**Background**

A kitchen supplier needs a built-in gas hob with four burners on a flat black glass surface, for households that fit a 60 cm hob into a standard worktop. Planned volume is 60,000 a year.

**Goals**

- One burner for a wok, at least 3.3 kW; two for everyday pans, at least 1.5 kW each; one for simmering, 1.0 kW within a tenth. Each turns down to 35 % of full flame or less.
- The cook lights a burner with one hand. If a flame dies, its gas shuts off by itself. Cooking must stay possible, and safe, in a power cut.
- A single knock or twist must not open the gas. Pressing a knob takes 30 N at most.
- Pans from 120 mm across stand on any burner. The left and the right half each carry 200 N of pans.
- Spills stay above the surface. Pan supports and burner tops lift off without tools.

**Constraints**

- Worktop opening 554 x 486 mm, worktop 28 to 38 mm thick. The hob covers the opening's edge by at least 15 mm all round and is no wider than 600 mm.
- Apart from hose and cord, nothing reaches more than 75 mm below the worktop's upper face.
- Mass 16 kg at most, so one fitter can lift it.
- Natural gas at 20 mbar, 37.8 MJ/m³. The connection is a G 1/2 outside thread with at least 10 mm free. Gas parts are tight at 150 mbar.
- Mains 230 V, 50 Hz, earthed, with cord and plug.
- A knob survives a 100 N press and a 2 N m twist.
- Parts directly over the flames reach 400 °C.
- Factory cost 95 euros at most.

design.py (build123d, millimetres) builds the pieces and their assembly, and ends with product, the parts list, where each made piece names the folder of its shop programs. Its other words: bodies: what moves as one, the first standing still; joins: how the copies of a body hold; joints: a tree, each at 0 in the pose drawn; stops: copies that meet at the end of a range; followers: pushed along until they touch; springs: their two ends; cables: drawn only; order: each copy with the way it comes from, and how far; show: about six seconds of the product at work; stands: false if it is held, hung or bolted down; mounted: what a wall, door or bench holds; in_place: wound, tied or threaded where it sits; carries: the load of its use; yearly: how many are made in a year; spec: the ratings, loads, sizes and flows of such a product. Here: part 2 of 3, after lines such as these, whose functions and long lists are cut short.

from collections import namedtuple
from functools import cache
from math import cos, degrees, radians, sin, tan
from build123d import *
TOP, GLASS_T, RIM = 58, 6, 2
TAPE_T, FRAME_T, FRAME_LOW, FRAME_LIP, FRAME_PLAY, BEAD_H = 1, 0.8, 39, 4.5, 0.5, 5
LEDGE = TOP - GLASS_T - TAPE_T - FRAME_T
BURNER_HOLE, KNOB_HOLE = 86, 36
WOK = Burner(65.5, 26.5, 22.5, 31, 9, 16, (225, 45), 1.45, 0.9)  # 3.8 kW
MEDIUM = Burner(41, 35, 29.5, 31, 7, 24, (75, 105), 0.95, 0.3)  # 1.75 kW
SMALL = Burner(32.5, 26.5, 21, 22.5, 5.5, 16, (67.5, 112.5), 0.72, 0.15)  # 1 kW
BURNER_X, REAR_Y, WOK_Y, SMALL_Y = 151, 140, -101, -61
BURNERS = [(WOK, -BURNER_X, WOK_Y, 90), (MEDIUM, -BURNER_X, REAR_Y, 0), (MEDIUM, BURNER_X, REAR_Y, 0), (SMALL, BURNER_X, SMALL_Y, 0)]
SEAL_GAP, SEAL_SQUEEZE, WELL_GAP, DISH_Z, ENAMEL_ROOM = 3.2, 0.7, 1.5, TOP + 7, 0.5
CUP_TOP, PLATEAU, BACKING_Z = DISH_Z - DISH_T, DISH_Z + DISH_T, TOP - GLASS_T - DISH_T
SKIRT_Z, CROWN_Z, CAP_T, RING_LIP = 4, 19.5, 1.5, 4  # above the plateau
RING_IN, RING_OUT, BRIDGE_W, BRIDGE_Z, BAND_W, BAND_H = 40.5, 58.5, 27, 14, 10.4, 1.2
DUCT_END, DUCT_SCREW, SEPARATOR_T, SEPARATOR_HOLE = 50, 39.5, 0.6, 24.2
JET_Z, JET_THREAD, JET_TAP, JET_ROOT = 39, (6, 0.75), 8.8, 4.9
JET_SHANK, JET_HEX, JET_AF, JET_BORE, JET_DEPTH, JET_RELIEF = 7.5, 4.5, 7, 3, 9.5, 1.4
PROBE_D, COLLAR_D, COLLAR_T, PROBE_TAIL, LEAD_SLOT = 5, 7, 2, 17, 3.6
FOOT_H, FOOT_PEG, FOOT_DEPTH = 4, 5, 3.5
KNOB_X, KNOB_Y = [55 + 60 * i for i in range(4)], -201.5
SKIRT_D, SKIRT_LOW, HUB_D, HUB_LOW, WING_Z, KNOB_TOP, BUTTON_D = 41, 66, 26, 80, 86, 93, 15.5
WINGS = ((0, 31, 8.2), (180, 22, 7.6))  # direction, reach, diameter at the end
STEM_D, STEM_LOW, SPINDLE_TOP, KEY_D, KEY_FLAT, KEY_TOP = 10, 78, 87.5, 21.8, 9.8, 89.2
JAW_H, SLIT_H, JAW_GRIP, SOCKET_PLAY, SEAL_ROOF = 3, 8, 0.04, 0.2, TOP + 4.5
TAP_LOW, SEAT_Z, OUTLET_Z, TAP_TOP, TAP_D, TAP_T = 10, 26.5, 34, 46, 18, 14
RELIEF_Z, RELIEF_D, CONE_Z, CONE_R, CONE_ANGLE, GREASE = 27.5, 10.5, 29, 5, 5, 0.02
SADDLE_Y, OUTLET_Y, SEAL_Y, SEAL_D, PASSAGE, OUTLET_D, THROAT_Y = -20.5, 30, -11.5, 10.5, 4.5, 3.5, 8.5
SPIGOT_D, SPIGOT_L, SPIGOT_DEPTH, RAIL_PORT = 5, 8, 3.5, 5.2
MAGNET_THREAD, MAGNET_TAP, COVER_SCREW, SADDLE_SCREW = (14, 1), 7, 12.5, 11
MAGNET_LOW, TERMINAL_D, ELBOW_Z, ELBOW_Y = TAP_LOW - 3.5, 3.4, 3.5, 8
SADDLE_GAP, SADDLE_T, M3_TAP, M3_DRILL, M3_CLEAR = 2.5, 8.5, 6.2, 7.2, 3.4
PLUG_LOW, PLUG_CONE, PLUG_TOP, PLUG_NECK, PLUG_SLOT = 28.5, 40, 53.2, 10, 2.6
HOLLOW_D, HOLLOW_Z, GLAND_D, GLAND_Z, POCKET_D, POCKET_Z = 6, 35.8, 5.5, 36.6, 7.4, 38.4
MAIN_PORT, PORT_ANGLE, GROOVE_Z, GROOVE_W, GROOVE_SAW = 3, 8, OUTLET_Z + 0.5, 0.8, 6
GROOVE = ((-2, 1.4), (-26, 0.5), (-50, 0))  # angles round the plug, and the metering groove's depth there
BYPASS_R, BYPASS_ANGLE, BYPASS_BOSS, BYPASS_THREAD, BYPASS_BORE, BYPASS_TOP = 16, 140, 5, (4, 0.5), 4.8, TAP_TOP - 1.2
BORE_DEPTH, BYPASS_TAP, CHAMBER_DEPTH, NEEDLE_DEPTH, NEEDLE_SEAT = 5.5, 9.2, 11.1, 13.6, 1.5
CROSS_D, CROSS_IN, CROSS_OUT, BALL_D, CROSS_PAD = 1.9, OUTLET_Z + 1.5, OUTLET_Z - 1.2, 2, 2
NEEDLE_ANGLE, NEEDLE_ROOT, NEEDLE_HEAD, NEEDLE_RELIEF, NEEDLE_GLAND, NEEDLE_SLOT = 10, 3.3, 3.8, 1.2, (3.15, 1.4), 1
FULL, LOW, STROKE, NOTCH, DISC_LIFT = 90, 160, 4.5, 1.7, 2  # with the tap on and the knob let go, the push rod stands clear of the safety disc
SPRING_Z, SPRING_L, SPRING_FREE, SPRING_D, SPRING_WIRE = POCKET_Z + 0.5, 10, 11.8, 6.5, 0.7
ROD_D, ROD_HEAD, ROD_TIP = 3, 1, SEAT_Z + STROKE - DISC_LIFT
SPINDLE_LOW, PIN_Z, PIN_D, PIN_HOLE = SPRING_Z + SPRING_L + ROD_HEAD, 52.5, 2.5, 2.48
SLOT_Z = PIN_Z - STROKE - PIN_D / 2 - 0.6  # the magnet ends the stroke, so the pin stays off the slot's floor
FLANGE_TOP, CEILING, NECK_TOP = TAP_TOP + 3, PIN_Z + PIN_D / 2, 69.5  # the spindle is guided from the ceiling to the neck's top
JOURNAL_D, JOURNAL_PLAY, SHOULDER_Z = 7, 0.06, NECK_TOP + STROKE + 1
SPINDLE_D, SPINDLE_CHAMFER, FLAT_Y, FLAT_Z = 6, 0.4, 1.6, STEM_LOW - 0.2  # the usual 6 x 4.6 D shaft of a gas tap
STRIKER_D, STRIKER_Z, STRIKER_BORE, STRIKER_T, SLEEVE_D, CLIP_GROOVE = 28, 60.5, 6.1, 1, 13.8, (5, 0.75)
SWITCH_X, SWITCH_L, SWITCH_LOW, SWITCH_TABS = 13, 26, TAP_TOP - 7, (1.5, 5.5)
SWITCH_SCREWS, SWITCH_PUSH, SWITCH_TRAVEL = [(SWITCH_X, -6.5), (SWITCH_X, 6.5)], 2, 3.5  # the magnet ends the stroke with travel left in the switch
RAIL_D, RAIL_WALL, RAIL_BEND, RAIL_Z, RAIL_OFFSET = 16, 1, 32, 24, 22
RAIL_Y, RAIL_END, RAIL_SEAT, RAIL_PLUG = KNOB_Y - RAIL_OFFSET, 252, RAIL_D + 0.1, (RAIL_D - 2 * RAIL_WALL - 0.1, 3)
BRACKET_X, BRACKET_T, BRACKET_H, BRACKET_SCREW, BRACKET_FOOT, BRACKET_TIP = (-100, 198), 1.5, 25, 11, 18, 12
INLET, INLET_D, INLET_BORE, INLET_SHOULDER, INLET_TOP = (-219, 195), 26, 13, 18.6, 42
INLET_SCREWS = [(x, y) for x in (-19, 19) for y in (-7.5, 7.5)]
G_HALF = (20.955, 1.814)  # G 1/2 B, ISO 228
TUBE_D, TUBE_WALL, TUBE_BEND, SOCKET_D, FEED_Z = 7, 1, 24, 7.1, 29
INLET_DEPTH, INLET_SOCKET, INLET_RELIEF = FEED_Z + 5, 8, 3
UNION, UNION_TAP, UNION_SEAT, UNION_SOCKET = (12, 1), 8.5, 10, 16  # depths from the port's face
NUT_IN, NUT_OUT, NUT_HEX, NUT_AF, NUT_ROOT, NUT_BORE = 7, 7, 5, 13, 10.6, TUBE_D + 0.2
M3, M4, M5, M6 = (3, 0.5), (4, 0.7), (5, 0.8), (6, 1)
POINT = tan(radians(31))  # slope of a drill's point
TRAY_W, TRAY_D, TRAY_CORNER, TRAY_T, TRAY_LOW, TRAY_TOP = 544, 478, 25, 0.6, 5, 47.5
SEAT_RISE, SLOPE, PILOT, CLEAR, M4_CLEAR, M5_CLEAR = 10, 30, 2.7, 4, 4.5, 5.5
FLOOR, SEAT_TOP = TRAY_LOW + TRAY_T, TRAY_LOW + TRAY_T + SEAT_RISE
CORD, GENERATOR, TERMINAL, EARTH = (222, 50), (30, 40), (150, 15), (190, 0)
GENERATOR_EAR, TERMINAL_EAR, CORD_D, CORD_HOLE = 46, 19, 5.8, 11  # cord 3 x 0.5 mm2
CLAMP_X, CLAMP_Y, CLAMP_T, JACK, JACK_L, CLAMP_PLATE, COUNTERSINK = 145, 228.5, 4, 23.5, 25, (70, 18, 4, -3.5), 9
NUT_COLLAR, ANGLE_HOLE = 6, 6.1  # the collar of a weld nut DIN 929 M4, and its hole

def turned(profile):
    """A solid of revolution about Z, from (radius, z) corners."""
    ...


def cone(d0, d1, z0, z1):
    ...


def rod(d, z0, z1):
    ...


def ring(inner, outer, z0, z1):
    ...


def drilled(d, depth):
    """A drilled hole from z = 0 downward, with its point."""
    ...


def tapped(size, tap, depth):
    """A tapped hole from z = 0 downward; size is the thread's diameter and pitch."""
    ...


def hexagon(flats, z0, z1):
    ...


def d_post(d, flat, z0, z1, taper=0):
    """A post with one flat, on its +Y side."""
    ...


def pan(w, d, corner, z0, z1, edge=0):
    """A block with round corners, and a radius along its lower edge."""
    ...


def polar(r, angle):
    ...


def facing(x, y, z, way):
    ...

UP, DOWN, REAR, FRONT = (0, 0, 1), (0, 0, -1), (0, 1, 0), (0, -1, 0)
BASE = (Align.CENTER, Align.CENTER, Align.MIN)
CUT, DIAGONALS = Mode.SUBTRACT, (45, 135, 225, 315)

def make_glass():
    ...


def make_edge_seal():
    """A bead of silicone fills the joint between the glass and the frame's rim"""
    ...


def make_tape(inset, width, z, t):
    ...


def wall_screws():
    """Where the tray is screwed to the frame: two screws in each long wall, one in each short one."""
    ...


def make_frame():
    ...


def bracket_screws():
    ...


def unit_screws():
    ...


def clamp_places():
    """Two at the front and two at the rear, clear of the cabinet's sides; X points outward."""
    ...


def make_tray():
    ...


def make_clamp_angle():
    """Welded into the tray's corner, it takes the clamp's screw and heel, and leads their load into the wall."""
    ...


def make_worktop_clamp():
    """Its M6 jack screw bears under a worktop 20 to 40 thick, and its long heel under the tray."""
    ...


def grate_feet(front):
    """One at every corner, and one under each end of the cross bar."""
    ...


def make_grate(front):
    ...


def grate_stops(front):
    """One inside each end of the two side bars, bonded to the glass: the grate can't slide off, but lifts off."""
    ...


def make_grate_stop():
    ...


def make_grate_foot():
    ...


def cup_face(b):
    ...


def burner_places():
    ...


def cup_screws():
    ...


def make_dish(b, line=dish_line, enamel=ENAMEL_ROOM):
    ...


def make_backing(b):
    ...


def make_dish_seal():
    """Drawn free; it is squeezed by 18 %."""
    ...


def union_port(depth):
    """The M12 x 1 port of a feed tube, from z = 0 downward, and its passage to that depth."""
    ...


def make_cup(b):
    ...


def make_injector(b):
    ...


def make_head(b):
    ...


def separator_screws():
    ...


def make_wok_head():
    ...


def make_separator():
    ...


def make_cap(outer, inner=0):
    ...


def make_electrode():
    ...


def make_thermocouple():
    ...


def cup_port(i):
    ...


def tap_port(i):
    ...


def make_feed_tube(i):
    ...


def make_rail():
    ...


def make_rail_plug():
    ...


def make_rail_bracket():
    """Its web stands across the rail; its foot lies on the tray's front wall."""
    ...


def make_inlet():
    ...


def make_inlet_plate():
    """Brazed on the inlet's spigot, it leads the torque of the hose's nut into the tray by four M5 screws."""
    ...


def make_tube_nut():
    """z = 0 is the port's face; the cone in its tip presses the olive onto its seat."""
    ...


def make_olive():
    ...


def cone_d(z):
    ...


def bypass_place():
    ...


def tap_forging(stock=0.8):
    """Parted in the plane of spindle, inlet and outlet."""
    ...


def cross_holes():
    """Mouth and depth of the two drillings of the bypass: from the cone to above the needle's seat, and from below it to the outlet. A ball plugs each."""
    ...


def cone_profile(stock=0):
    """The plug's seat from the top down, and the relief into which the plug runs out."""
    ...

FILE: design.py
def make_tap_body():
    with BuildPart() as p:
        add(tap_forging())
        with Locations((0, (SADDLE_Y + OUTLET_Y) / 2, TAP_LOW)):
            Box(3 * TAP_D, OUTLET_Y - SADDLE_Y, TAP_TOP - TAP_LOW, align=BASE, mode=Mode.INTERSECT)
        add([turned([(0, TAP_TOP), *cone_profile(), (0, RELIEF_Z)]), rod(HOLLOW_D, SEAT_Z, RELIEF_Z)], mode=CUT)
        add([rod(MAGNET_THREAD[0], TAP_LOW, TAP_LOW + MAGNET_TAP), rod(MAGNET_THREAD[0] - MAGNET_THREAD[1], TAP_LOW, SEAT_Z)], mode=CUT)
        with Locations(facing(0, OUTLET_Y, OUTLET_Z, REAR)):
            add([union_port(OUTLET_Y - THROAT_Y), drilled(OUTLET_D, OUTLET_Y - 3)], mode=CUT)
        with Locations((*bypass_place(), TAP_TOP)):
            add([drilled(BYPASS_BORE, BORE_DEPTH), tapped(BYPASS_THREAD, BYPASS_TAP, CHAMBER_DEPTH), drilled(NEEDLE_SEAT, NEEDLE_DEPTH)], mode=CUT)
        add([mouth * Pos(0, 0, 1) * drilled(CROSS_D, depth + 1) for mouth, depth in cross_holes()], mode=CUT)
        with Locations(facing(0, -RAIL_OFFSET, RAIL_Z, (1, 0, 0))):
            Hole(RAIL_D / 2)
        with Locations(facing(0, 0, RAIL_Z, FRONT)):
            add([rod(SEAL_D, -SEAL_Y, RAIL_OFFSET), rod(SPIGOT_D, -SEAL_Y - SPIGOT_DEPTH, RAIL_OFFSET), rod(PASSAGE, 0, RAIL_OFFSET)], mode=CUT)
        with Locations([facing(0, SADDLE_Y, RAIL_Z + s * SADDLE_SCREW, FRONT) for s in (-1, 1)] + [Pos(0, s * COVER_SCREW, TAP_TOP) for s in (-1, 1)]):
            add(tapped(M3, M3_TAP, M3_DRILL), mode=CUT)
    return p.part


def needle_profile():
    """The bypass screw from its tip up, as screwed home on its seat."""
    seat = TAP_TOP - CHAMBER_DEPTH - (BYPASS_THREAD[0] - BYPASS_THREAD[1] - NEEDLE_SEAT) / 2 * POINT
    needle = [(d / 2, seat + (d - NEEDLE_SEAT) / 2 / tan(radians(NEEDLE_ANGLE))) for d in (1.1, 2)]
    r, head, start = BYPASS_THREAD[0] / 2, BYPASS_BORE / 2 - 0.05, TAP_TOP - BYPASS_TAP + 0.6
    return [*needle, (1, start), (r - 0.4, start), (r, start + 0.4), (r, BYPASS_TOP - NEEDLE_HEAD), (head, BYPASS_TOP - NEEDLE_HEAD), (head, BYPASS_TOP)]


def needle_grooves():
    """Diameter, width and upper flank of the thread's relief and of the O-ring's gland."""
    return [(NEEDLE_ROOT, NEEDLE_RELIEF, BYPASS_TOP - NEEDLE_HEAD), (*NEEDLE_GLAND, BYPASS_TOP - NEEDLE_SLOT - 0.7)]


def make_bypass_screw():
    """It sets the low flame, and is reached through the glass with knob and seal off. The cover's corner keeps it from coming out."""
    with BuildPart() as p:
        add(turned([(0, needle_profile()[0][1]), *needle_profile(), (0, BYPASS_TOP)]))
        add([ring(d, BYPASS_BORE, z - width, z) for d, width, z in needle_grooves()], mode=CUT)
        with Locations((0, 0, BYPASS_TOP)):
            Box(BYPASS_BORE, NEEDLE_SLOT, 2 * NEEDLE_SLOT, mode=CUT)
    return p.part


def make_saddle_seal():
    reach = RAIL_OFFSET + SEAL_Y
    with BuildPart() as p:
        add(ring(SPIGOT_D + 2.2, SEAL_D + 0.2, 0, 6))
        with Locations(facing(0, 0, reach + 0.65, (1, 0, 0))):
            Hole(RAIL_D / 2)
    return p.part


def make_spigot():
    """A thin spring pin as fitted, without its slot. It stands in the rail's port, so the tap can't turn or slide"""
    return ring(SPIGOT_D - 1, SPIGOT_D, -SPIGOT_DEPTH, SPIGOT_L - SPIGOT_DEPTH)


def saddle_pins():
    return [Pos(0, s * SADDLE_SCREW) * cone(3.3, 4, 0, SADDLE_T) for s in (-1, 1)]


def saddle_groove():
    return facing(0, 0, RAIL_OFFSET + SADDLE_Y - SADDLE_GAP, (1, 0, 0)) * rod(RAIL_D, -8, 8)


def make_saddle_clamp():
    """z = 0 faces the tap across the gap; the rail lies along X."""
    with BuildPart() as p:
        with BuildSketch():
            SlotOverall(2 * SADDLE_SCREW + 7.2, 8, rotation=90)
            RectangleRounded(14, 2 * SADDLE_SCREW, 3)
        extrude(amount=SADDLE_T, taper=2)
        with BuildSketch():
            RectangleRounded(13, 2 * SADDLE_SCREW - 5.6, 3)
        extrude(amount=SADDLE_T + 4, taper=2)
        add([*saddle_pins(), saddle_groove()], mode=CUT)
    return p.part


def groove_path():
    """The arc on which the middle of the saw runs."""
    return ThreePointArc(*[polar(cone_d(GROOVE_Z) / 2 - depth + GROOVE_SAW / 2, angle) for angle, depth in GROOVE], mode=Mode.PRIVATE)


def make_plug():
    """Drawn at off, a quarter turn before the main port faces the outlet. The groove behind the port then throttles the flame
    by degrees, and at low feeds only the bypass. The cone seals on a film of grease."""
    path = groove_path()
    with BuildPart() as p:
        add(cone(cone_d(PLUG_LOW) - 2 * GREASE, cone_d(PLUG_CONE) - 2 * GREASE, PLUG_LOW, PLUG_CONE))
        add(rod(PLUG_NECK, PLUG_CONE, PLUG_TOP))
        add([rod(HOLLOW_D, PLUG_LOW, HOLLOW_Z), rod(ROD_D + 0.2, HOLLOW_Z, GLAND_Z), rod(GLAND_D, GLAND_Z, POCKET_Z), rod(POCKET_D, POCKET_Z, PLUG_TOP)], mode=CUT)
        add(facing(0, 0, OUTLET_Z, (*polar(1, PORT_ANGLE), 0)) * rod(MAIN_PORT, 0, TAP_D), mode=CUT)
        with BuildSketch(Plane.XY.offset(GROOVE_Z)):
            SlotArc(path, GROOVE_SAW)
        extrude(amount=GROOVE_W, mode=CUT)
        with Locations((-PLUG_NECK / 2, 0, SLOT_Z)):
            Box(PLUG_NECK, PLUG_SLOT, PLUG_NECK, align=BASE, mode=CUT)
    return p.part


def push_rod_profile():
    r, head, z, edge = ROD_D / 2, SPRING_D / 2, SPRING_Z + SPRING_L, 0.15
    return [(0, ROD_TIP), (r - 0.3, ROD_TIP), (r, ROD_TIP + 0.8), (r, z - edge), (r + edge, z), (head - edge, z), (head, z + edge), (head, SPINDLE_LOW - edge), (head - edge, SPINDLE_LOW), (0, SPINDLE_LOW)]


def make_push_rod():
    return turned(push_rod_profile())


def make_spring():
    return ring(SPRING_D - 2 * SPRING_WIRE, SPRING_D, 0, SPRING_L)

def make_spindle():
    groove = SHOULDER_Z + STRIKER_T
    with BuildPart() as p:
        add([rod(JOURNAL_D - JOURNAL_PLAY, SPINDLE_LOW, SHOULDER_Z), rod(SPINDLE_D, SHOULDER_Z, SPINDLE_TOP)])
        chamfer(p.edges().group_by(Axis.Z)[-1], SPINDLE_CHAMFER)
        with Locations((0, FLAT_Y + SPINDLE_D / 2, FLAT_Z)):
            Box(SPINDLE_D, SPINDLE_D, SPINDLE_TOP - FLAT_Z, align=BASE, mode=CUT)
        add(ring(CLIP_GROOVE[0], JOURNAL_D, groove, groove + CLIP_GROOVE[1]), mode=CUT)
        with Locations(facing(0, 0, PIN_Z, (1, 0, 0))):
            Hole(PIN_HOLE / 2)
    return p.part


def make_striker():
    """A top hat over the cover's neck: its brim presses the switch, and the spindle seal runs on its sleeve."""
    r, brim, top = SLEEVE_D / 2, STRIKER_Z + 1.2, SHOULDER_Z + STRIKER_T
    return turned([(r - 1.1, STRIKER_Z), (STRIKER_D / 2, STRIKER_Z), (STRIKER_D / 2, brim), (r, brim, 0.4), (r - 0.15, top, 0.8), (STRIKER_BORE / 2, top), (STRIKER_BORE / 2, SHOULDER_Z), (r - 1.3, SHOULDER_Z, 0.4)])


def cover_pins():
    holes = [(0, -COVER_SCREW, 3.3), (0, COVER_SCREW, 3.3), (SWITCH_X, 0, 3.5), *[(x, y, 2.4) for x, y in SWITCH_SCREWS]]
    return [cone(JOURNAL_D - 1, JOURNAL_D - 0.3, CEILING, NECK_TOP), *[Pos(x, y) * cone(d, d + 0.3, TAP_TOP, FLANGE_TOP) for x, y, d in holes]]


def cover_casting():
    side, reach = PIN_D / 2 + 0.2, 7.6
    margin = degrees(side / reach)
    with BuildPart() as p:
        with BuildSketch(Plane.XY.offset(TAP_TOP)):
            SlotOverall(2 * COVER_SCREW + 8, 9, rotation=90)
        extrude(amount=FLANGE_TOP - TAP_TOP, taper=2)
        with BuildSketch(Plane.XY.offset(TAP_TOP)):  # with a shelf, under which the switch hangs
            with Locations((SWITCH_X / 2 - 3.75, 0)):
                RectangleRounded(SWITCH_X + 15.5, 21, 3)
        extrude(amount=FLANGE_TOP - TAP_TOP, taper=2)
        add(turned([(0, FLANGE_TOP), (9.4, FLANGE_TOP), (9.2, CEILING + 1.5), (5.35, CEILING + 1.5, 0.6), (5.05, NECK_TOP), (0, NECK_TOP)]))
        add(cone(PLUG_NECK + 1, PLUG_NECK + 0.5, TAP_TOP, CEILING), mode=CUT)
        with BuildSketch(Plane.XY.offset(TAP_TOP)):  # the pin's track: its ends are the stops
            with BuildLine():
                arc = CenterArc((0, 0), reach, 180 - margin, LOW + 2 * margin)
                Polyline(arc @ 1, polar(side, LOW / 2), arc @ 0)
            make_face()
        extrude(amount=CEILING - NOTCH - TAP_TOP, taper=2, mode=CUT)
        with BuildSketch(Plane.XY.offset(TAP_TOP)):  # the notch that locks the tap at off
            with Locations((-reach / 2, -0.15)):
                Rectangle(reach, 2 * side + 0.4)
        extrude(amount=CEILING - TAP_TOP, taper=2, mode=CUT)
        add(cover_pins(), mode=CUT)
    return p.part


def make_tap_cover():
    with BuildPart() as p:
        add(cover_casting())
        add(rod(JOURNAL_D, TAP_TOP, NECK_TOP), mode=CUT)
    return p.part


def make_magnet():
    """Its coaxial terminal points down."""
    with BuildPart() as p:
        add([rod(TERMINAL_D, MAGNET_LOW - 4.5, MAGNET_LOW), hexagon(12, MAGNET_LOW, TAP_LOW - 1), rod(16.5, TAP_LOW - 1, TAP_LOW),
             rod(MAGNET_THREAD[0], TAP_LOW, TAP_LOW + 5), rod(11, TAP_LOW + 5, SEAT_Z - 6)])
        add(rod(2.6, TAP_LOW + 3, SEAT_Z), mode=CUT)
    return p.part


def make_lead_elbow():
    """The plug on a thermocouple's lead, pushed onto the magnet's terminal."""
    with BuildPart() as p:
        add([rod(7, MAGNET_LOW - 5.5, MAGNET_LOW), facing(0, 0, ELBOW_Z, REAR) * rod(3.5, 0, ELBOW_Y)])
        add(rod(TERMINAL_D, MAGNET_LOW - 4.8, MAGNET_LOW), mode=CUT)
    return p.part


def make_safety_disc():
    return turned([(0, TAP_LOW + 3 + DISC_LIFT), (1.25, TAP_LOW + 3 + DISC_LIFT), (1.25, SEAT_Z - 2), (4.5, SEAT_Z - 2), (4.5, SEAT_Z), (0, SEAT_Z)])


def make_switch():
    with BuildPart() as p:
        add(Pos(SWITCH_X, 0) * pan(6.4, SWITCH_L, 1, SWITCH_LOW, TAP_TOP))
        with Locations([(SWITCH_X, SWITCH_L / 2 + 2.5, SWITCH_LOW + z) for z in SWITCH_TABS]):
            Box(2.8, 5, 0.6)
        with Locations(SWITCH_SCREWS):
            add(rod(1.7, SWITCH_LOW, TAP_TOP), mode=CUT)
        add(Pos(SWITCH_X, 0) * rod(3.1, SWITCH_LOW + 0.8, TAP_TOP), mode=CUT)
    return p.part


def make_switch_button():
    return Pos(SWITCH_X, 0) * rod(3, SWITCH_LOW + 0.8 + SWITCH_TRAVEL, STRIKER_Z - STROKE + SWITCH_PUSH)


# ---------------------------------------------------------------- knobs
def make_spindle_seal():
    """Drawn free: it is tight in the glass, and its lip is tight on the striker's sleeve."""
    lip, hole, roof = SLEEVE_D / 2 - 0.15, KNOB_HOLE / 2, SEAL_ROOF
    return turned([(lip, roof), (hole - 2.5, roof), (hole - 1.5, TOP), (hole - 1.5, TOP - 4), (hole - 0.2, TOP - 4), (hole + 0.4, TOP - 3), (hole + 0.4, TOP), (hole + 2.2, TOP), (hole + 1.8, TOP + 1.5),
                   (hole - 0.4, TOP + 1.5), (hole - 1.5, roof + 1.2), (lip + 2, roof + 1.2), (lip, roof + 0.7)])

def make_knob_grip():
    r, button = HUB_D / 2, BUTTON_D / 2
    with BuildPart() as p:
        add(turned([(0, HUB_LOW), (r - 0.3, HUB_LOW), (r, WING_Z), (r - 0.3, KNOB_TOP - 1.5, 1.2), (r - 2.2, KNOB_TOP - 1.5), (button + 1.2, KNOB_TOP - 2.1), (button + 0.1, KNOB_TOP - 2.1), (button, KNOB_TOP), (0, KNOB_TOP)]))
        chamfer(p.edges().group_by(Axis.Z)[-1], 0.4)
        for angle, reach, d in WINGS:
            with Locations(Rot(0, 0, angle)):
                add(facing(0, 0, WING_Z, REAR) * turned([(0, r - 1.5), (2.5, r - 1.5), (d / 2, reach - 0.8), (d / 2 - 0.6, reach - 0.2), (0, reach)]))
            with BuildSketch(Plane((0, 0, WING_Z - d / 2), (*polar(1, angle), 0), UP)):  # cored from below
                Polygon((-0.9, r + 1.5), (0.9, r + 1.5), (d / 2 - 2, reach - 2.5), (2 - d / 2, reach - 2.5), align=None)
            extrude(amount=d / 2 + 1, taper=2, mode=CUT)
        add(d_post(KEY_D + 0.2, KEY_FLAT + 0.1, HUB_LOW, KEY_TOP + 0.1, 2), mode=CUT)
    return p.part


def make_knob_skirt():
    """Its flat keys the grip. The socket in its stem is loose on the spindle; only the mouth of the two jaws grips."""
    r, key = SKIRT_D / 2, KEY_D / 2
    with BuildPart() as p:
        add(turned([(0, SKIRT_LOW), (r, SKIRT_LOW), (r - 0.1, SKIRT_LOW + 2), (key + 1.4, HUB_LOW), (0, HUB_LOW)]))
        add(d_post(KEY_D, KEY_FLAT, HUB_LOW, KEY_TOP, 2))
        add(turned([(0, SKIRT_LOW), (r - 2, SKIRT_LOW), (r - 2.1, SKIRT_LOW + 1.5), (key - 2.6, HUB_LOW), (key - 2.9, SPINDLE_TOP), (0, SPINDLE_TOP)]), mode=CUT)
        add(cone(STEM_D, STEM_D + 0.3, STEM_LOW, SPINDLE_TOP))
        for play, z0, z1, draft in ((-JAW_GRIP, STEM_LOW, STEM_LOW + JAW_H, 0), (SOCKET_PLAY, STEM_LOW + JAW_H, SPINDLE_TOP, 0.55)):
            add(d_post(SPINDLE_D + play, FLAT_Y + play / 2, z0, z1, draft), mode=CUT)
        with BuildSketch(Plane.XY.offset(STEM_LOW)):  # the slit that the spring ring closes
            Rectangle(STEM_D + 2, 1.4)
        extrude(amount=SLIT_H, taper=0.8, mode=CUT)
    return p.part


def make_knob_ring():
    """Drawn as fitted; its free bore is 9.6, so it presses the jaws on the spindle."""
    r = STEM_D / 2
    return turned([(r - 0.03, STEM_LOW + 0.5), (r + 0.6, STEM_LOW + 0.5), (r + 0.6, STEM_LOW + JAW_H + 0.5), (r + 0.01, STEM_LOW + JAW_H + 0.5)])


# ---------------------------------------------------------------- bought parts
def make_screw(d, length, head, height, point=0.12):
    """A pan or button head screw; point is the length of its tip, in diameters."""
    return turned([(0, -length), (d / 2 - min(point, 0.4) * d, -length), (d / 2, point * d - length), (d / 2, 0), (head / 2, 0), (head / 2, 0.45 * height), (0.3 * head, height), (0, height)])


def make_sunk_screw(d, length, head):
    return turned([(0, -length), (0.4 * d, -length), (d / 2, 0.1 * d - length), (d / 2, (d - head) / 2), (head / 2, 0), (0, 0)])


def make_nut(d, flats, height):
    with BuildPart() as p:
        add(hexagon(flats, 0, height))
        add(rod(d, 0, height), mode=CUT)
    return p.part


def make_weld_nut():
    with BuildPart() as p:
        add([Rot(0, 0, 90) * hexagon(9, 0, 3), rod(NUT_COLLAR, -0.5, 0)])
        add(rod(M4[0], -0.5, 3), mode=CUT)
    return p.part


def make_jack_screw():
    """Drawn under a worktop 20 thick."""
    r = M6[0] / 2
    with BuildPart() as p:
        add(turned([(0, 0), (r - 0.6, 0), (r, 0.6), (r, JACK_L), (8, JACK_L), (8, JACK_L + 3), (0, JACK_L + 3)]))
        add(hexagon(3, 0, 3.5), mode=CUT)
    return p.part


def make_clip():
    with BuildPart() as p:
        add(ring(CLIP_GROOVE[0], 11, 0, 0.7))
        with Locations((0, 3, 0)):
            Box(4.1, 6, 2, mode=CUT)
    return p.part


def make_unit(length, width, height, ear, sockets):
    """A moulded electrical unit with two screw bosses, and its sockets on top."""
    with BuildPart() as p:
        add([pan(length, width, 2, 0, height), pan(2 * ear + 9, 9, 4, 0, 10)])
        with Locations(sockets):
            add(rod(6, height, height + 4))
        with Locations((-ear, 0), (ear, 0)):
            Hole(PILOT / 2)
    return p.part


def make_cord_grip():
    return turned([(CORD_D / 2, -4), (CORD_HOLE / 2 - 0.5, -4), (CORD_HOLE / 2 + 0.4, -TRAY_T), (CORD_HOLE / 2, -TRAY_T), (CORD_HOLE / 2, 0), (7, 0), (7, 3), (4.5, 8), (CORD_D / 2, 8)])


def make_earth_tag():
    with BuildPart() as p:
        with BuildSketch():
            Circle(4)
            with Locations((0, 7)):
                Rectangle(4, 10)
            Circle(2.15, mode=CUT)
        extrude(amount=0.8)
    return p.part


def make_mains_plug():
    """CEE 7/7, with its pins along -Z."""
    with BuildPart() as p:
        add(turned([(0, 0), (18, 0), (18, 20), (13, 24), (9, 38), (4.5, 40), (4, 52), (0, 52)]))
        with Locations((-9.5, 0), (9.5, 0)):
            add(rod(4.8, -19, 0))
    return p.part


HT_SOCKETS, MAINS_SOCKETS, POLES = [(-30 + 12 * i, 0) for i in range(4)], [(32, -8), (32, 8)], [(-8, 0), (0, 0), (8, 0)]
GENERATOR_H, TERMINAL_H, PLUG_AT = 22, 14, (TRAY_W / 2 + 18.5, -45, 18)
TAPS = [Pos(x, KNOB_Y) for x in KNOB_X]

if __name__ == "__main__":
    at = burner_places()
    ports = [port(i) for i in range(4) for port in (tap_port, cup_port)]
    grates = [(WOK, Pos(-BURNER_X, 0, TOP + FOOT_H)), (SMALL, Pos(BURNER_X, 0, TOP + FOOT_H))]
    head, crown = Pos(0, 0, PLATEAU), Pos(0, 0, PLATEAU + CROWN_Z)
    saddle = Plane((0, SADDLE_Y - SADDLE_GAP, RAIL_Z), (1, 0, 0), FRONT).location
    inlet = Plane((0, SEAL_Y, RAIL_Z), (1, 0, 0), FRONT).location
    m3x6, m3x8, m3x16 = (make_screw(3, length, 5.6, 2.4) for length in (6, 8, 16))
    m4x8, m5x6 = make_screw(4, 8, 7.6, 2.2), make_screw(5, 6, 9.5, 2.75)
    short_screw, long_screw = (make_screw(3.5, length, 6.6, 2.9, 0.8) for length in (6.5, 9.5))

    needles = [tap * Pos(*bypass_place(), b.bypass) for tap, (b, *_) in zip(TAPS, BURNERS)]
    _, (_, gland_w, gland_top) = needle_grooves()

    def copies(places, piece):
        return [place * piece for place in places]

    def on_taps(piece, *places):
        return [tap * place * piece for tap in TAPS for place in places or [Pos()]]

    def probes(k):
        return [place * Pos(*polar(b.ring, b.probes[k]), CUP_TOP) for place, (b, *_) in zip(at, BURNERS)]

    assembly = Compound(children=[
        make_tray(),  # Tray-1
        make_frame(),  # Frame-1
        make_glass(),  # Glass-1
        make_edge_seal(),  # Edge seal-1
        make_tape(4, 14, LEDGE + FRAME_T, TAPE_T),  # Glass tape-1
        make_tape(4, 8, LEDGE - 2, 2),  # Worktop tape-1
        *copies(wall_screws(), short_screw),  # Frame screw
        *copies(clamp_places(), make_worktop_clamp()),  # Worktop clamp
        *copies([place * Rot(180, 0, 0) for place in clamp_places()], make_sunk_screw(4, 10, 8.96)),  # Clamp screw
        *copies([place * Plane((0, 0, CLAMP_T + TRAY_T), UP, FRONT).location for place in clamp_places()], make_clamp_angle()),  # Clamp angle
        *copies([place * Pos(0, 0, CLAMP_T + TRAY_T + BRACKET_T) for place in clamp_places()], make_weld_nut()),  # Weld nut
        *copies([place * Pos(JACK, 0, -1) for place in clamp_places()], make_jack_screw()),  # Jack screw
        grates[0][1] * make_grate(WOK),  # Left grate-1
        grates[1][1] * make_grate(SMALL),  # Right grate-1
        *copies([place * Pos(x, y) for front, place in grates for x, y in grate_feet(front)], make_grate_foot()),  # Grate foot
        *copies([place * Pos(x, y, -FOOT_H) for front, place in grates for x, y in grate_stops(front)], make_grate_stop()),  # Grate stop
        at[0] * make_cup(WOK),  # Wok cup-1
        *copies(at[1:3], make_cup(MEDIUM)),  # Medium cup
        at[3] * make_cup(SMALL),  # Small cup-1
        *copies(cup_screws(), m4x8),  # Cup screw
        at[0] * Pos(0, 0, JET_Z) * make_injector(WOK),  # Wok injector-1
        *copies([place * Pos(0, 0, JET_Z) for place in at[1:3]], make_injector(MEDIUM)),  # Medium injector
        at[3] * Pos(0, 0, JET_Z) * make_injector(SMALL),  # Small injector-1
        *copies(probes(0), make_electrode()),  # Electrode
        *copies(probes(1), make_thermocouple()),  # Thermocouple
        at[0] * make_backing(WOK),  # Wok backing-1
        *copies(at[1:3], make_backing(MEDIUM)),  # Medium backing
        at[3] * make_backing(SMALL),  # Small backing-1
        *copies([place * Pos(0, 0, z - SEAL_SQUEEZE / 2) for z in (TOP, TOP - GLASS_T - SEAL_GAP) for place in at], make_dish_seal()),  # Dish seal
        at[0] * make_dish(WOK),  # Wok dish-1
        *copies(at[1:3], make_dish(MEDIUM)),  # Medium dish
        at[3] * make_dish(SMALL),  # Small dish-1
        *copies([place * Pos(s * b.ring, 0, PLATEAU) for place, (b, *_) in zip(at, BURNERS) for s in (-1, 1)], m4x8),  # Dish screw
        at[0] * head * make_wok_head(),  # Wok head-1
        at[0] * head * Pos(0, 0, SKIRT_Z - SEPARATOR_T) * make_separator(),  # Separator-1
        *copies([at[0] * head * facing(x, y, SKIRT_Z - SEPARATOR_T, DOWN) for x, y in separator_screws()], m3x6),  # Separator screw
        *copies([place * head for place in at[1:3]], make_head(MEDIUM)),  # Medium head
        at[3] * head * make_head(SMALL),  # Small head-1
        at[0] * crown * make_cap(RING_OUT, RING_IN),  # Ring cap-1
        *copies([place * crown for place in at[1:3]], make_cap(MEDIUM.cap)),  # Medium cap
        *copies([place * crown for place in at[::3]], make_cap(SMALL.cap)),  # Small cap
        make_rail(),  # Gas rail-1
        facing(RAIL_END, RAIL_Y, RAIL_Z, (-1, 0, 0)) * make_rail_plug(),  # Rail plug-1
        *copies([Pos(x, RAIL_Y, RAIL_Z) for x in BRACKET_X], make_rail_bracket()),  # Rail bracket
        *copies(bracket_screws(), short_screw),  # Bracket screw
        Pos(*INLET) * make_inlet(),  # Gas inlet-1
        Pos(*INLET, SEAT_TOP) * make_inlet_plate(),  # Inlet plate-1
        *copies([facing(INLET[0] + x, INLET[1] + y, SEAT_TOP - TRAY_T, DOWN) for x, y in INLET_SCREWS], m5x6),  # Inlet screw
        make_feed_tube(0),  # Wok feed tube-1
        make_feed_tube(1),  # Left feed tube-1
        make_feed_tube(2),  # Right feed tube-1
        make_feed_tube(3),  # Short feed tube-1
        *copies(ports, make_tube_nut()),  # Tube nut
        *copies(ports, make_olive()),  # Olive
        *on_taps(make_tap_body()),  # Tap body
        *on_taps(Sphere(BALL_D / 2), *[mouth * Pos(0, 0, -1.4) for mouth, _ in cross_holes()]),  # Bypass ball
        *copies(needles, make_bypass_screw()),  # Bypass screw
        *copies([place * Pos(0, 0, gland_top - gland_w / 2) for place in needles], Torus(2, 0.5)),  # Bypass seal
        *on_taps(make_spigot(), inlet),  # Tap spigot
        *on_taps(make_saddle_seal(), inlet),  # Saddle seal
        *on_taps(make_saddle_clamp(), saddle),  # Saddle clamp
        *on_taps(m3x16, *[saddle * Pos(0, s * SADDLE_SCREW, SADDLE_T) for s in (-1, 1)]),  # Saddle screw
        *on_taps(make_magnet()),  # Magnet unit
        *on_taps(make_safety_disc()),  # Safety disc

        *on_taps(make_lead_elbow()),  # Lead elbow
        *on_taps(make_plug()),  # Plug
        *on_taps(Torus(2.25, 0.75), Pos(0, 0, (GLAND_Z + POCKET_Z) / 2)),  # Rod seal
        *on_taps(ring(3.2, 7, 0, 0.5), Pos(0, 0, POCKET_Z)),  # Spring washer
        *on_taps(make_spring(), Pos(0, 0, SPRING_Z)),  # Tap spring
        *on_taps(make_push_rod()),  # Push rod
        *on_taps(make_spindle()),  # Spindle
        *on_taps(rod(PIN_D, 0, 10), facing(3, 0, PIN_Z, (-1, 0, 0))),  # Stop pin
        *on_taps(make_tap_cover()),  # Tap cover
        *on_taps(m3x8, *[Pos(0, s * COVER_SCREW, FLANGE_TOP) for s in (-1, 1)]),  # Cover screw
        *on_taps(make_switch()),  # Ignition switch
        *on_taps(make_switch_button()),  # Switch button
        *on_taps(make_screw(2.2, 9.5, 4.2, 1.83, 0.8), *[Pos(x, y, FLANGE_TOP) for x, y in SWITCH_SCREWS]),  # Switch screw
        *on_taps(make_striker()),  # Striker washer
        *on_taps(make_clip(), Pos(0, 0, SHOULDER_Z + STRIKER_T)),  # Striker clip
        *on_taps(make_spindle_seal()),  # Spindle seal
        *on_taps(make_knob_grip()),  # Knob grip
        *on_taps(make_knob_skirt()),  # Knob skirt
        *on_taps(make_knob_ring()),  # Knob ring
        Pos(*GENERATOR, FLOOR) * make_unit(80, 32, GENERATOR_H, GENERATOR_EAR, HT_SOCKETS + MAINS_SOCKETS),  # Spark generator-1
        Pos(*TERMINAL, FLOOR) * make_unit(28, 18, TERMINAL_H, TERMINAL_EAR, POLES),  # Terminal block-1
        *copies([facing(x, y, TRAY_LOW, DOWN) for x, y in unit_screws()], long_screw),  # Unit screw
        facing(*EARTH, TRAY_LOW, DOWN) * m4x8,  # Earth screw-1
        Pos(*EARTH, FLOOR) * make_earth_tag(),  # Earth tag-1
        Pos(*EARTH, FLOOR + 0.8) * ring(4.3, 8, 0, 0.5),  # Earth washer-1
        Pos(*EARTH, FLOOR + 1.3) * make_nut(4, 7, 3.2),  # Earth nut-1
        Pos(*CORD, SEAT_TOP) * make_cord_grip(),  # Cord grip-1
        facing(*PLUG_AT, REAR) * make_mains_plug(),  # Mains plug-1
    ])


# ---------------------------------------------------------------- the product
FOUR = range(1, 5)
CUPS, DISHES = ["Wok cup-1", "Medium cup-1", "Medium cup-2", "Small cup-1"], ["Wok dish-1", "Medium dish-1", "Medium dish-2", "Small dish-1"]
HEADS, CAPS = ["Wok head-1", "Medium head-1", "Medium head-2", "Small head-1"], ["Small cap-1", "Medium cap-1", "Medium cap-2", "Small cap-2"]
BACKINGS = [dish.replace("dish", "backing") for dish in DISHES]
INJECTORS = ["Wok injector-1", "Medium injector-1", "Medium injector-2", "Small injector-1"]
TUBES = ["Wok feed tube-1", "Left feed tube-1", "Right feed tube-1", "Short feed tube-1"]
FEET = {"Left": range(1, 8), "Right": range(8, 14)}


def named(piece, *numbers):
    return [f"{piece}-{n}" for n in numbers]


def pair(piece, n):
    return named(piece, 2 * n - 1, 2 * n)


def made(names, material, finish, threads=None):
    return {name: {"folder": name.lower().replace(" ", "_"), "material": material, "finish": finish, **({"threads": threads} if threads else {})} for name in names}


def bought(what, material, finish, grams, **more):
    return {"bought": what, "material": material, "finish": finish, "grams": grams, **more}


def thread(size, male, start, end):
    return {"male": male, "d": size[0], "pitch": size[1], "from": start, "to": end}


def cup_threads(b):
    return [thread(UNION, False, [0, -cup_face(b), FEED_Z], [0, UNION_TAP - cup_face(b), FEED_Z]), thread(JET_THREAD, False, [0, 0, JET_Z], [0, 0, JET_Z - JET_TAP])]


def put(pieces, way=UP, travel=60):
    return {"put": [pieces] if isinstance(pieces, str) else pieces, "from": way, "travel": travel}


def tap_steps(n):
    inside = [f"@needle {n}", f"Plug-{n}", f"Rod seal-{n}", f"Spring washer-{n}", f"Tap spring-{n}", f"Push rod-{n}", f"@spindle {n}", f"Tap cover-{n}"]
    return [{"group": f"spindle {n}", "steps": [{"put": [f"Spindle-{n}"]}, put(f"Stop pin-{n}", (-1, 0, 0), 12)]},
            {"group": f"needle {n}", "steps": [{"put": [f"Bypass screw-{n}"]}, put(f"Bypass seal-{n}", DOWN, 15)]},
            {"group": f"tap {n}", "steps": [{"put": [f"Tap body-{n}"]}, *[put(ball, tuple(Plane(mouth).z_dir), 8) for ball, (mouth, _) in zip(pair("Bypass ball", n), cross_holes())],
                                           put([f"Magnet unit-{n}", f"Safety disc-{n}"], DOWN, 25), *map(put, inside), put(pair("Cover screw", n)),
                                           put([f"Ignition switch-{n}", f"Switch button-{n}"], DOWN), put(pair("Switch screw", n)), put(f"Striker washer-{n}"),
                                           put(f"Striker clip-{n}", FRONT, 20), put(f"Tap spigot-{n}", FRONT, 15), put(f"Saddle seal-{n}", FRONT, 15)]}]

def burner_steps(n):
    """The tube goes into its tap, and the cup is slid onto the tube."""
    into_cup, tube = (-1, 0, 0) if BURNERS[n - 1][3] else REAR, TUBES[n - 1]
    ends = [(2 * n - 1, FRONT), (2 * n, into_cup)]
    return [{"group": f"line {n}", "steps": [{"put": [tube]}, *[put(f"{piece}-{k}", way, 25) for k, way in ends for piece in ("Tube nut", "Olive")]]},
            {"put": [f"@line {n}"], "path": [[0, UNION_SOCKET + 1, 0], [0, 0, 70]]},
            {"put": [CUPS[n - 1]], "path": [[(UNION_SOCKET + 1) * v for v in into_cup], [0, 0, 70]]},
            put(pair("Cup screw", n), DOWN, 30), put([INJECTORS[n - 1], f"Electrode-{n}", f"Thermocouple-{n}"])]


def knob_steps(n):
    return [{"group": f"knob {n}", "steps": [{"put": [f"Knob skirt-{n}"]}, put(f"Knob ring-{n}", DOWN, 15), put(f"Knob grip-{n}", UP, 25)]}, put(f"@knob {n}", UP, 30)]


def lead(d, colour, *points):
    ways = [(Vector(points[min(i + 1, len(points) - 1)]) - Vector(points[max(i - 1, 0)])).normalized() for i in range(len(points))]
    return {"d": d, "finish": f"{colour} plastic", "through": [["frame", list(point), list(way)] for point, way in zip(points, ways)]}


def wiring():
    """The four switches lie in parallel in the live core, ahead of the generator."""
    run, low = 40, 20  # heights above and below the feed tubes
    live, neutral, earth = [(TERMINAL[0] + x, TERMINAL[1], FLOOR + TERMINAL_H + 4) for x, _ in POLES]
    *outputs, feed, back = [(GENERATOR[0] + x, GENERATOR[1] + y, FLOOR + GENERATOR_H + 4) for x, y in HT_SOCKETS + MAINS_SOCKETS]
    common, contact = ([(x + SWITCH_X, KNOB_Y + SWITCH_L / 2 + 5, SWITCH_LOW + z) for x in KNOB_X] for z in SWITCH_TABS)
    split, tag = (*CORD, SEAT_TOP + 12), (EARTH[0], EARTH[1] + 12, FLOOR + 0.8)
    over, behind = lambda p, z=run: (p[0], p[1], z), lambda p: (p[0], p[1] + 10, p[2] + 5)
    leads = [lead(CORD_D, "black", (PLUG_AT[0], PLUG_AT[1] + 52, PLUG_AT[2]), (PLUG_AT[0], CORD[1] - 25, 14), (TRAY_W / 2 + 5, CORD[1], TRAY_LOW - CORD_D / 2), (CORD[0] + 12, CORD[1], TRAY_LOW - CORD_D / 2), (*CORD, SEAT_TOP - 5), split),
             *[lead(2, colour, split, over(split, run - 6), over(pole, run - 6), pole) for colour, pole in (("brown", live), ("blue", neutral), ("green", earth))],
             lead(2, "green", earth, over(earth, run - 8), (tag[0], tag[1] + 14, 14), tag),
             lead(2, "blue", neutral, over(neutral), over(back), back),
             lead(2, "brown", live, over(live), (200, -40, run), behind(common[3]), common[3]),
             lead(2, "brown", contact[0], behind(contact[0]), over(feed), feed),
             *[lead(2, "brown", a, behind(a), behind(b), b) for tabs in (common, contact) for a, b in zip(tabs, tabs[1:])]]
    spark_ways, flame_ways = [(-100, -95), (-110, 160), (110, 180), (140, -20)], [[(-150, -55), (-95, -85)], [(-195, 150), (-120, 40)], [(100, 150), (95, -90)], [(165, -25), (200, -55)]]
    for i, (b, x, y, turn) in enumerate(BURNERS):
        spark, flame = [(x + dx, y + dy, CUP_TOP - PROBE_TAIL) for dx, dy in (polar(b.ring, a + turn) for a in b.probes)]
        leads.append(lead(2, "white", spark, over(spark), (*spark_ways[i], run), over(outputs[i]), outputs[i]))
        leads.append(lead(2, "#b87333", flame, over(flame, 34), *[(*way, low) for way in flame_ways[i]], (KNOB_X[i], KNOB_Y + 45, 13), (KNOB_X[i], KNOB_Y + 20, FLOOR + 2.5), (KNOB_X[i], KNOB_Y + ELBOW_Y, ELBOW_Z)))
    return leads


def tap_joints(n):
    axis = {"at": [KNOB_X[n - 1], KNOB_Y, PIN_Z], "axis": UP}
    # The knob must be pressed only to leave off; the greased cone, pressed by the spring, keeps the setting.
    return [{"name": f"turn{n}", "type": "hinge", "on": "frame", "moves": f"plug{n}", **axis, "range": [0, LOW], "after": {f"push{n}": NOTCH + 0.05}, "holds_by": [f"Plug-{n}", f"Tap body-{n}"]},
            {"name": f"push{n}", "type": "slide", "on": f"plug{n}", "moves": f"knob{n}", **axis, "axis": DOWN, "range": [0, STROKE]},
            {"name": f"safety{n}", "type": "slide", "on": "frame", "moves": f"disc{n}", **axis, "axis": DOWN, "range": [0, DISC_LIFT]},
            {"name": f"spark{n}", "type": "slide", "on": "frame", "moves": f"button{n}", "at": [KNOB_X[n - 1] + SWITCH_X, KNOB_Y, TAP_TOP], "axis": DOWN, "range": [0, SWITCH_TRAVEL]}]


def all_knobs(joint, to, seconds):
    return {"move": {f"{joint}{n}": to for n in FOUR}, "seconds": seconds}


MAGNET = "safety magnet unit M14x1, 6 mV, with sprung valve disc, seal and coaxial terminal"
SWITCH = "ignition plunger switch 250 V 1 A, sprung, normally open, closes at 1 mm of 3.5 mm travel"
product = {
    "name": "Four-burner gas hob on glass",
    "yearly": 60000,
    "pieces": {
        **made(["Left grate", "Right grate"], "cast iron", "#4d4d4f matt paint"),  # matt enamel
        **made(["Tray", "Clamp angle", "Wok backing", "Medium backing", "Small backing"], "galvanised steel DX51D", "zinc steel"),
        **made(["Frame", "Separator"], "stainless steel 430", "stainless steel"),
        **made(["Striker washer"], "PBT-GF30", "black plastic"),
        **made(["Wok dish", "Medium dish", "Small dish", "Ring cap", "Medium cap", "Small cap"], "steel DC01", "#100e0e gloss paint"),  # gloss enamel
        **made(["Wok head", "Medium head", "Small head"], "aluminium A380", "polished aluminium"),
        **made(["Wok cup"], "aluminium A380", "aluminium", cup_threads(WOK)),
        **made(["Medium cup"], "aluminium A380", "aluminium", cup_threads(MEDIUM)),
        **made(["Small cup"], "aluminium A380", "aluminium", cup_threads(SMALL)),
        **made(["Wok injector", "Medium injector", "Small injector"], "brass C360", "brass", [thread(JET_THREAD, True, [0, 0, -JET_SHANK], [0, 0, 0])]),
        **made(["Gas rail", "Rail plug", "Rail bracket", "Inlet plate", "Worktop clamp"], "mild steel S235", "zinc steel"),
        **made(["Gas inlet"], "mild steel S235", "zinc steel", [thread(G_HALF, True, [0, 0, 0], [0, 0, SEAT_TOP - INLET_RELIEF])]),
        **made(["Wok feed tube", "Left feed tube", "Right feed tube", "Short feed tube"], "aluminium 3003-H14", "aluminium"),
        **made(["Tube nut"], "brass C360", "brass", [thread(UNION, True, [0, 0, -NUT_IN], [0, 0, 0])]),
        **made(["Tap body"], "brass CW617N", "brass", [thread(UNION, False, [0, OUTLET_Y, OUTLET_Z], [0, OUTLET_Y - UNION_TAP, OUTLET_Z]),
                                                       thread(BYPASS_THREAD, False, [*bypass_place(), TAP_TOP - BORE_DEPTH], [*bypass_place(), TAP_TOP - BYPASS_TAP])]),
        **made(["Bypass screw"], "brass C360", "brass", [thread(BYPASS_THREAD, True, [0, 0, TAP_TOP - BYPASS_TAP + 0.6], [0, 0, BYPASS_TOP - NEEDLE_HEAD - NEEDLE_RELIEF])]),
        **made(["Plug", "Spindle"], "brass C360", "brass"),
        **made(["Push rod"], "brass C260", "brass"),
        **made(["Tap spring"], "spring steel", "steel"),
        **made(["Tap cover"], "zinc", "zinc"),
        **made(["Saddle clamp"], "aluminium A380", "aluminium"),
        **made(["Saddle seal"], "rubber FKM", "black rubber"),
        **made(["Dish seal", "Spindle seal", "Grate foot"], "silicone", "black rubber"),
        **made(["Knob grip"], "zinc", "brass"),
        **made(["Knob skirt"], "PBT-GF30", "#17171a gloss plastic"),
        "Glass": bought("toughened glass 596 x 521 x 6, drilled, scales etched, black", "glass", "#0a0a0b gloss paint", 4280),  # clear, enamelled black beneath
        "Glass tape": bought("double-sided foam tape 14 x 1", "foam", "black rubber", 15),
        "Edge seal": bought("neutral-cure silicone sealant, black", "silicone", "black rubber", 15),
        "Worktop tape": bought("self-adhesive foam sealing tape 8 x 2", "foam", "black rubber", 5),
        "Grate stop": bought("aluminium bonding disc for glass 20 x 8, bevelled, anodised", "aluminium", "aluminium", 7),
        **{name: {"bought": "TAPPING 3.5x6.5"} for name in ("Frame screw", "Bracket screw")},
        **{name: {"bought": "ISO7380 M4x8", "finish": "zinc steel"} for name in ("Cup screw", "Earth screw")},
        "Unit screw": {"bought": "TAPPING 3.5x9.5"}, "Inlet screw": {"bought": "ISO7380 M5x6", "finish": "zinc steel"}, "Separator screw": {"bought": "ISO7045 M3x6", "finish": "stainless steel"},
        "Dish screw": {"bought": "ISO7380 M4x8", "finish": "stainless steel"}, "Earth nut": {"bought": "ISO4032 M4"},
        "Earth washer": bought("serrated lock washer DIN 6798 A4.3", "spring steel", "zinc steel", 0.2),
        "Clamp screw": {"bought": "ISO10642 M4x10"}, "Weld nut": bought("weld nut DIN 929 M4", "steel", "steel", 1.3, threads=[thread(M4, False, [0, 0, -0.5], [0, 0, 3])]),
        "Jack screw": bought("thrust screw M6 x 25 with 16 mm pad and hexagon socket", "steel", "zinc steel", 9, threads=[thread(M6, True, [0, 0, 0], [0, 0, JACK_L])]),
        "Saddle screw": {"bought": "ISO7045 M3x16"}, "Cover screw": {"bought": "ISO7045 M3x8"},
        "Switch screw": {"bought": "TAPPING 2.2x9.5"}, "Striker clip": {"bought": "DIN6799 5"}, "Spring washer": {"bought": "ISO7089 M3"},
        "Stop pin": bought("hardened dowel pin ISO 8734 2.5 x 10", "bearing steel 100Cr6", "steel", 0.4),
        "Tap spigot": bought("slotted spring pin ISO 13337 5 x 8", "spring steel", "steel", 0.4),
        "Rod seal": {"bought": "ORING 3x1.5", "material": "rubber FKM"}, "Bypass seal": {"bought": "ORING 3x1", "material": "rubber FKM"}, "Bypass ball": {"bought": "BALL 2"},
        "Olive": bought("double-cone compression olive for 7 mm tube, 60 degrees", "aluminium", "aluminium", 0.5),
        "Knob ring": bought("knob compression ring clip 10 mm", "spring steel", "steel", 0.6),
        "Magnet unit": bought(MAGNET, "brass", "brass", 14, threads=[thread(MAGNET_THREAD, True, [0, 0, TAP_LOW], [0, 0, TAP_LOW + 5])]),
        "Safety disc": bought(MAGNET, "steel", "black rubber", 1),
        "Ignition switch": bought(SWITCH, "PBT-GF30 V0", "#8a2a1e plastic", 2),
        "Switch button": bought(SWITCH, "PBT-GF30 V0", "white plastic", 0.1),
        "Electrode": bought("spark electrode 15 kV in ceramic", "ceramic", "white plastic", 3),
        "Thermocouple": bought("flame thermocouple 30 mV, coaxial lead", "stainless steel 304", "steel", 4),
        "Lead elbow": bought("right-angle coaxial push-on plug of a thermocouple lead", "brass", "brass", 1.5),
        "Spark generator": bought("spark generator 230 V 1 W T120, four outputs, with thermal fuse", "PBT-GF30 V0", "black plastic", 90),
        "Terminal block": bought("terminal block 3-pole 250 V", "PA6-GF30 V0", "white plastic", 15),
        "Earth tag": bought("ring terminal M4", "brass", "brass", 0.5),
        "Cord grip": bought("strain-relief grommet and cord clamp 5 mm", "PA6", "black plastic", 1),
        "Mains plug": bought("mains plug CEE 7/7 250 V", "PVC", "black plastic", 45),
    },
    "bodies": {"frame": ["Tray-1"],
               **{f"plug{n}": [f"Plug-{n}", f"Rod seal-{n}", f"Spring washer-{n}"] for n in FOUR},
               **{f"knob{n}": [f"{piece}-{n}" for piece in ("Spindle", "Stop pin", "Push rod", "Striker washer", "Striker clip", "Knob grip", "Knob skirt", "Knob ring")] for n in FOUR},
               **{f"disc{n}": [f"Safety disc-{n}"] for n in FOUR},
               **{f"button{n}": [f"Switch button-{n}"] for n in FOUR}},
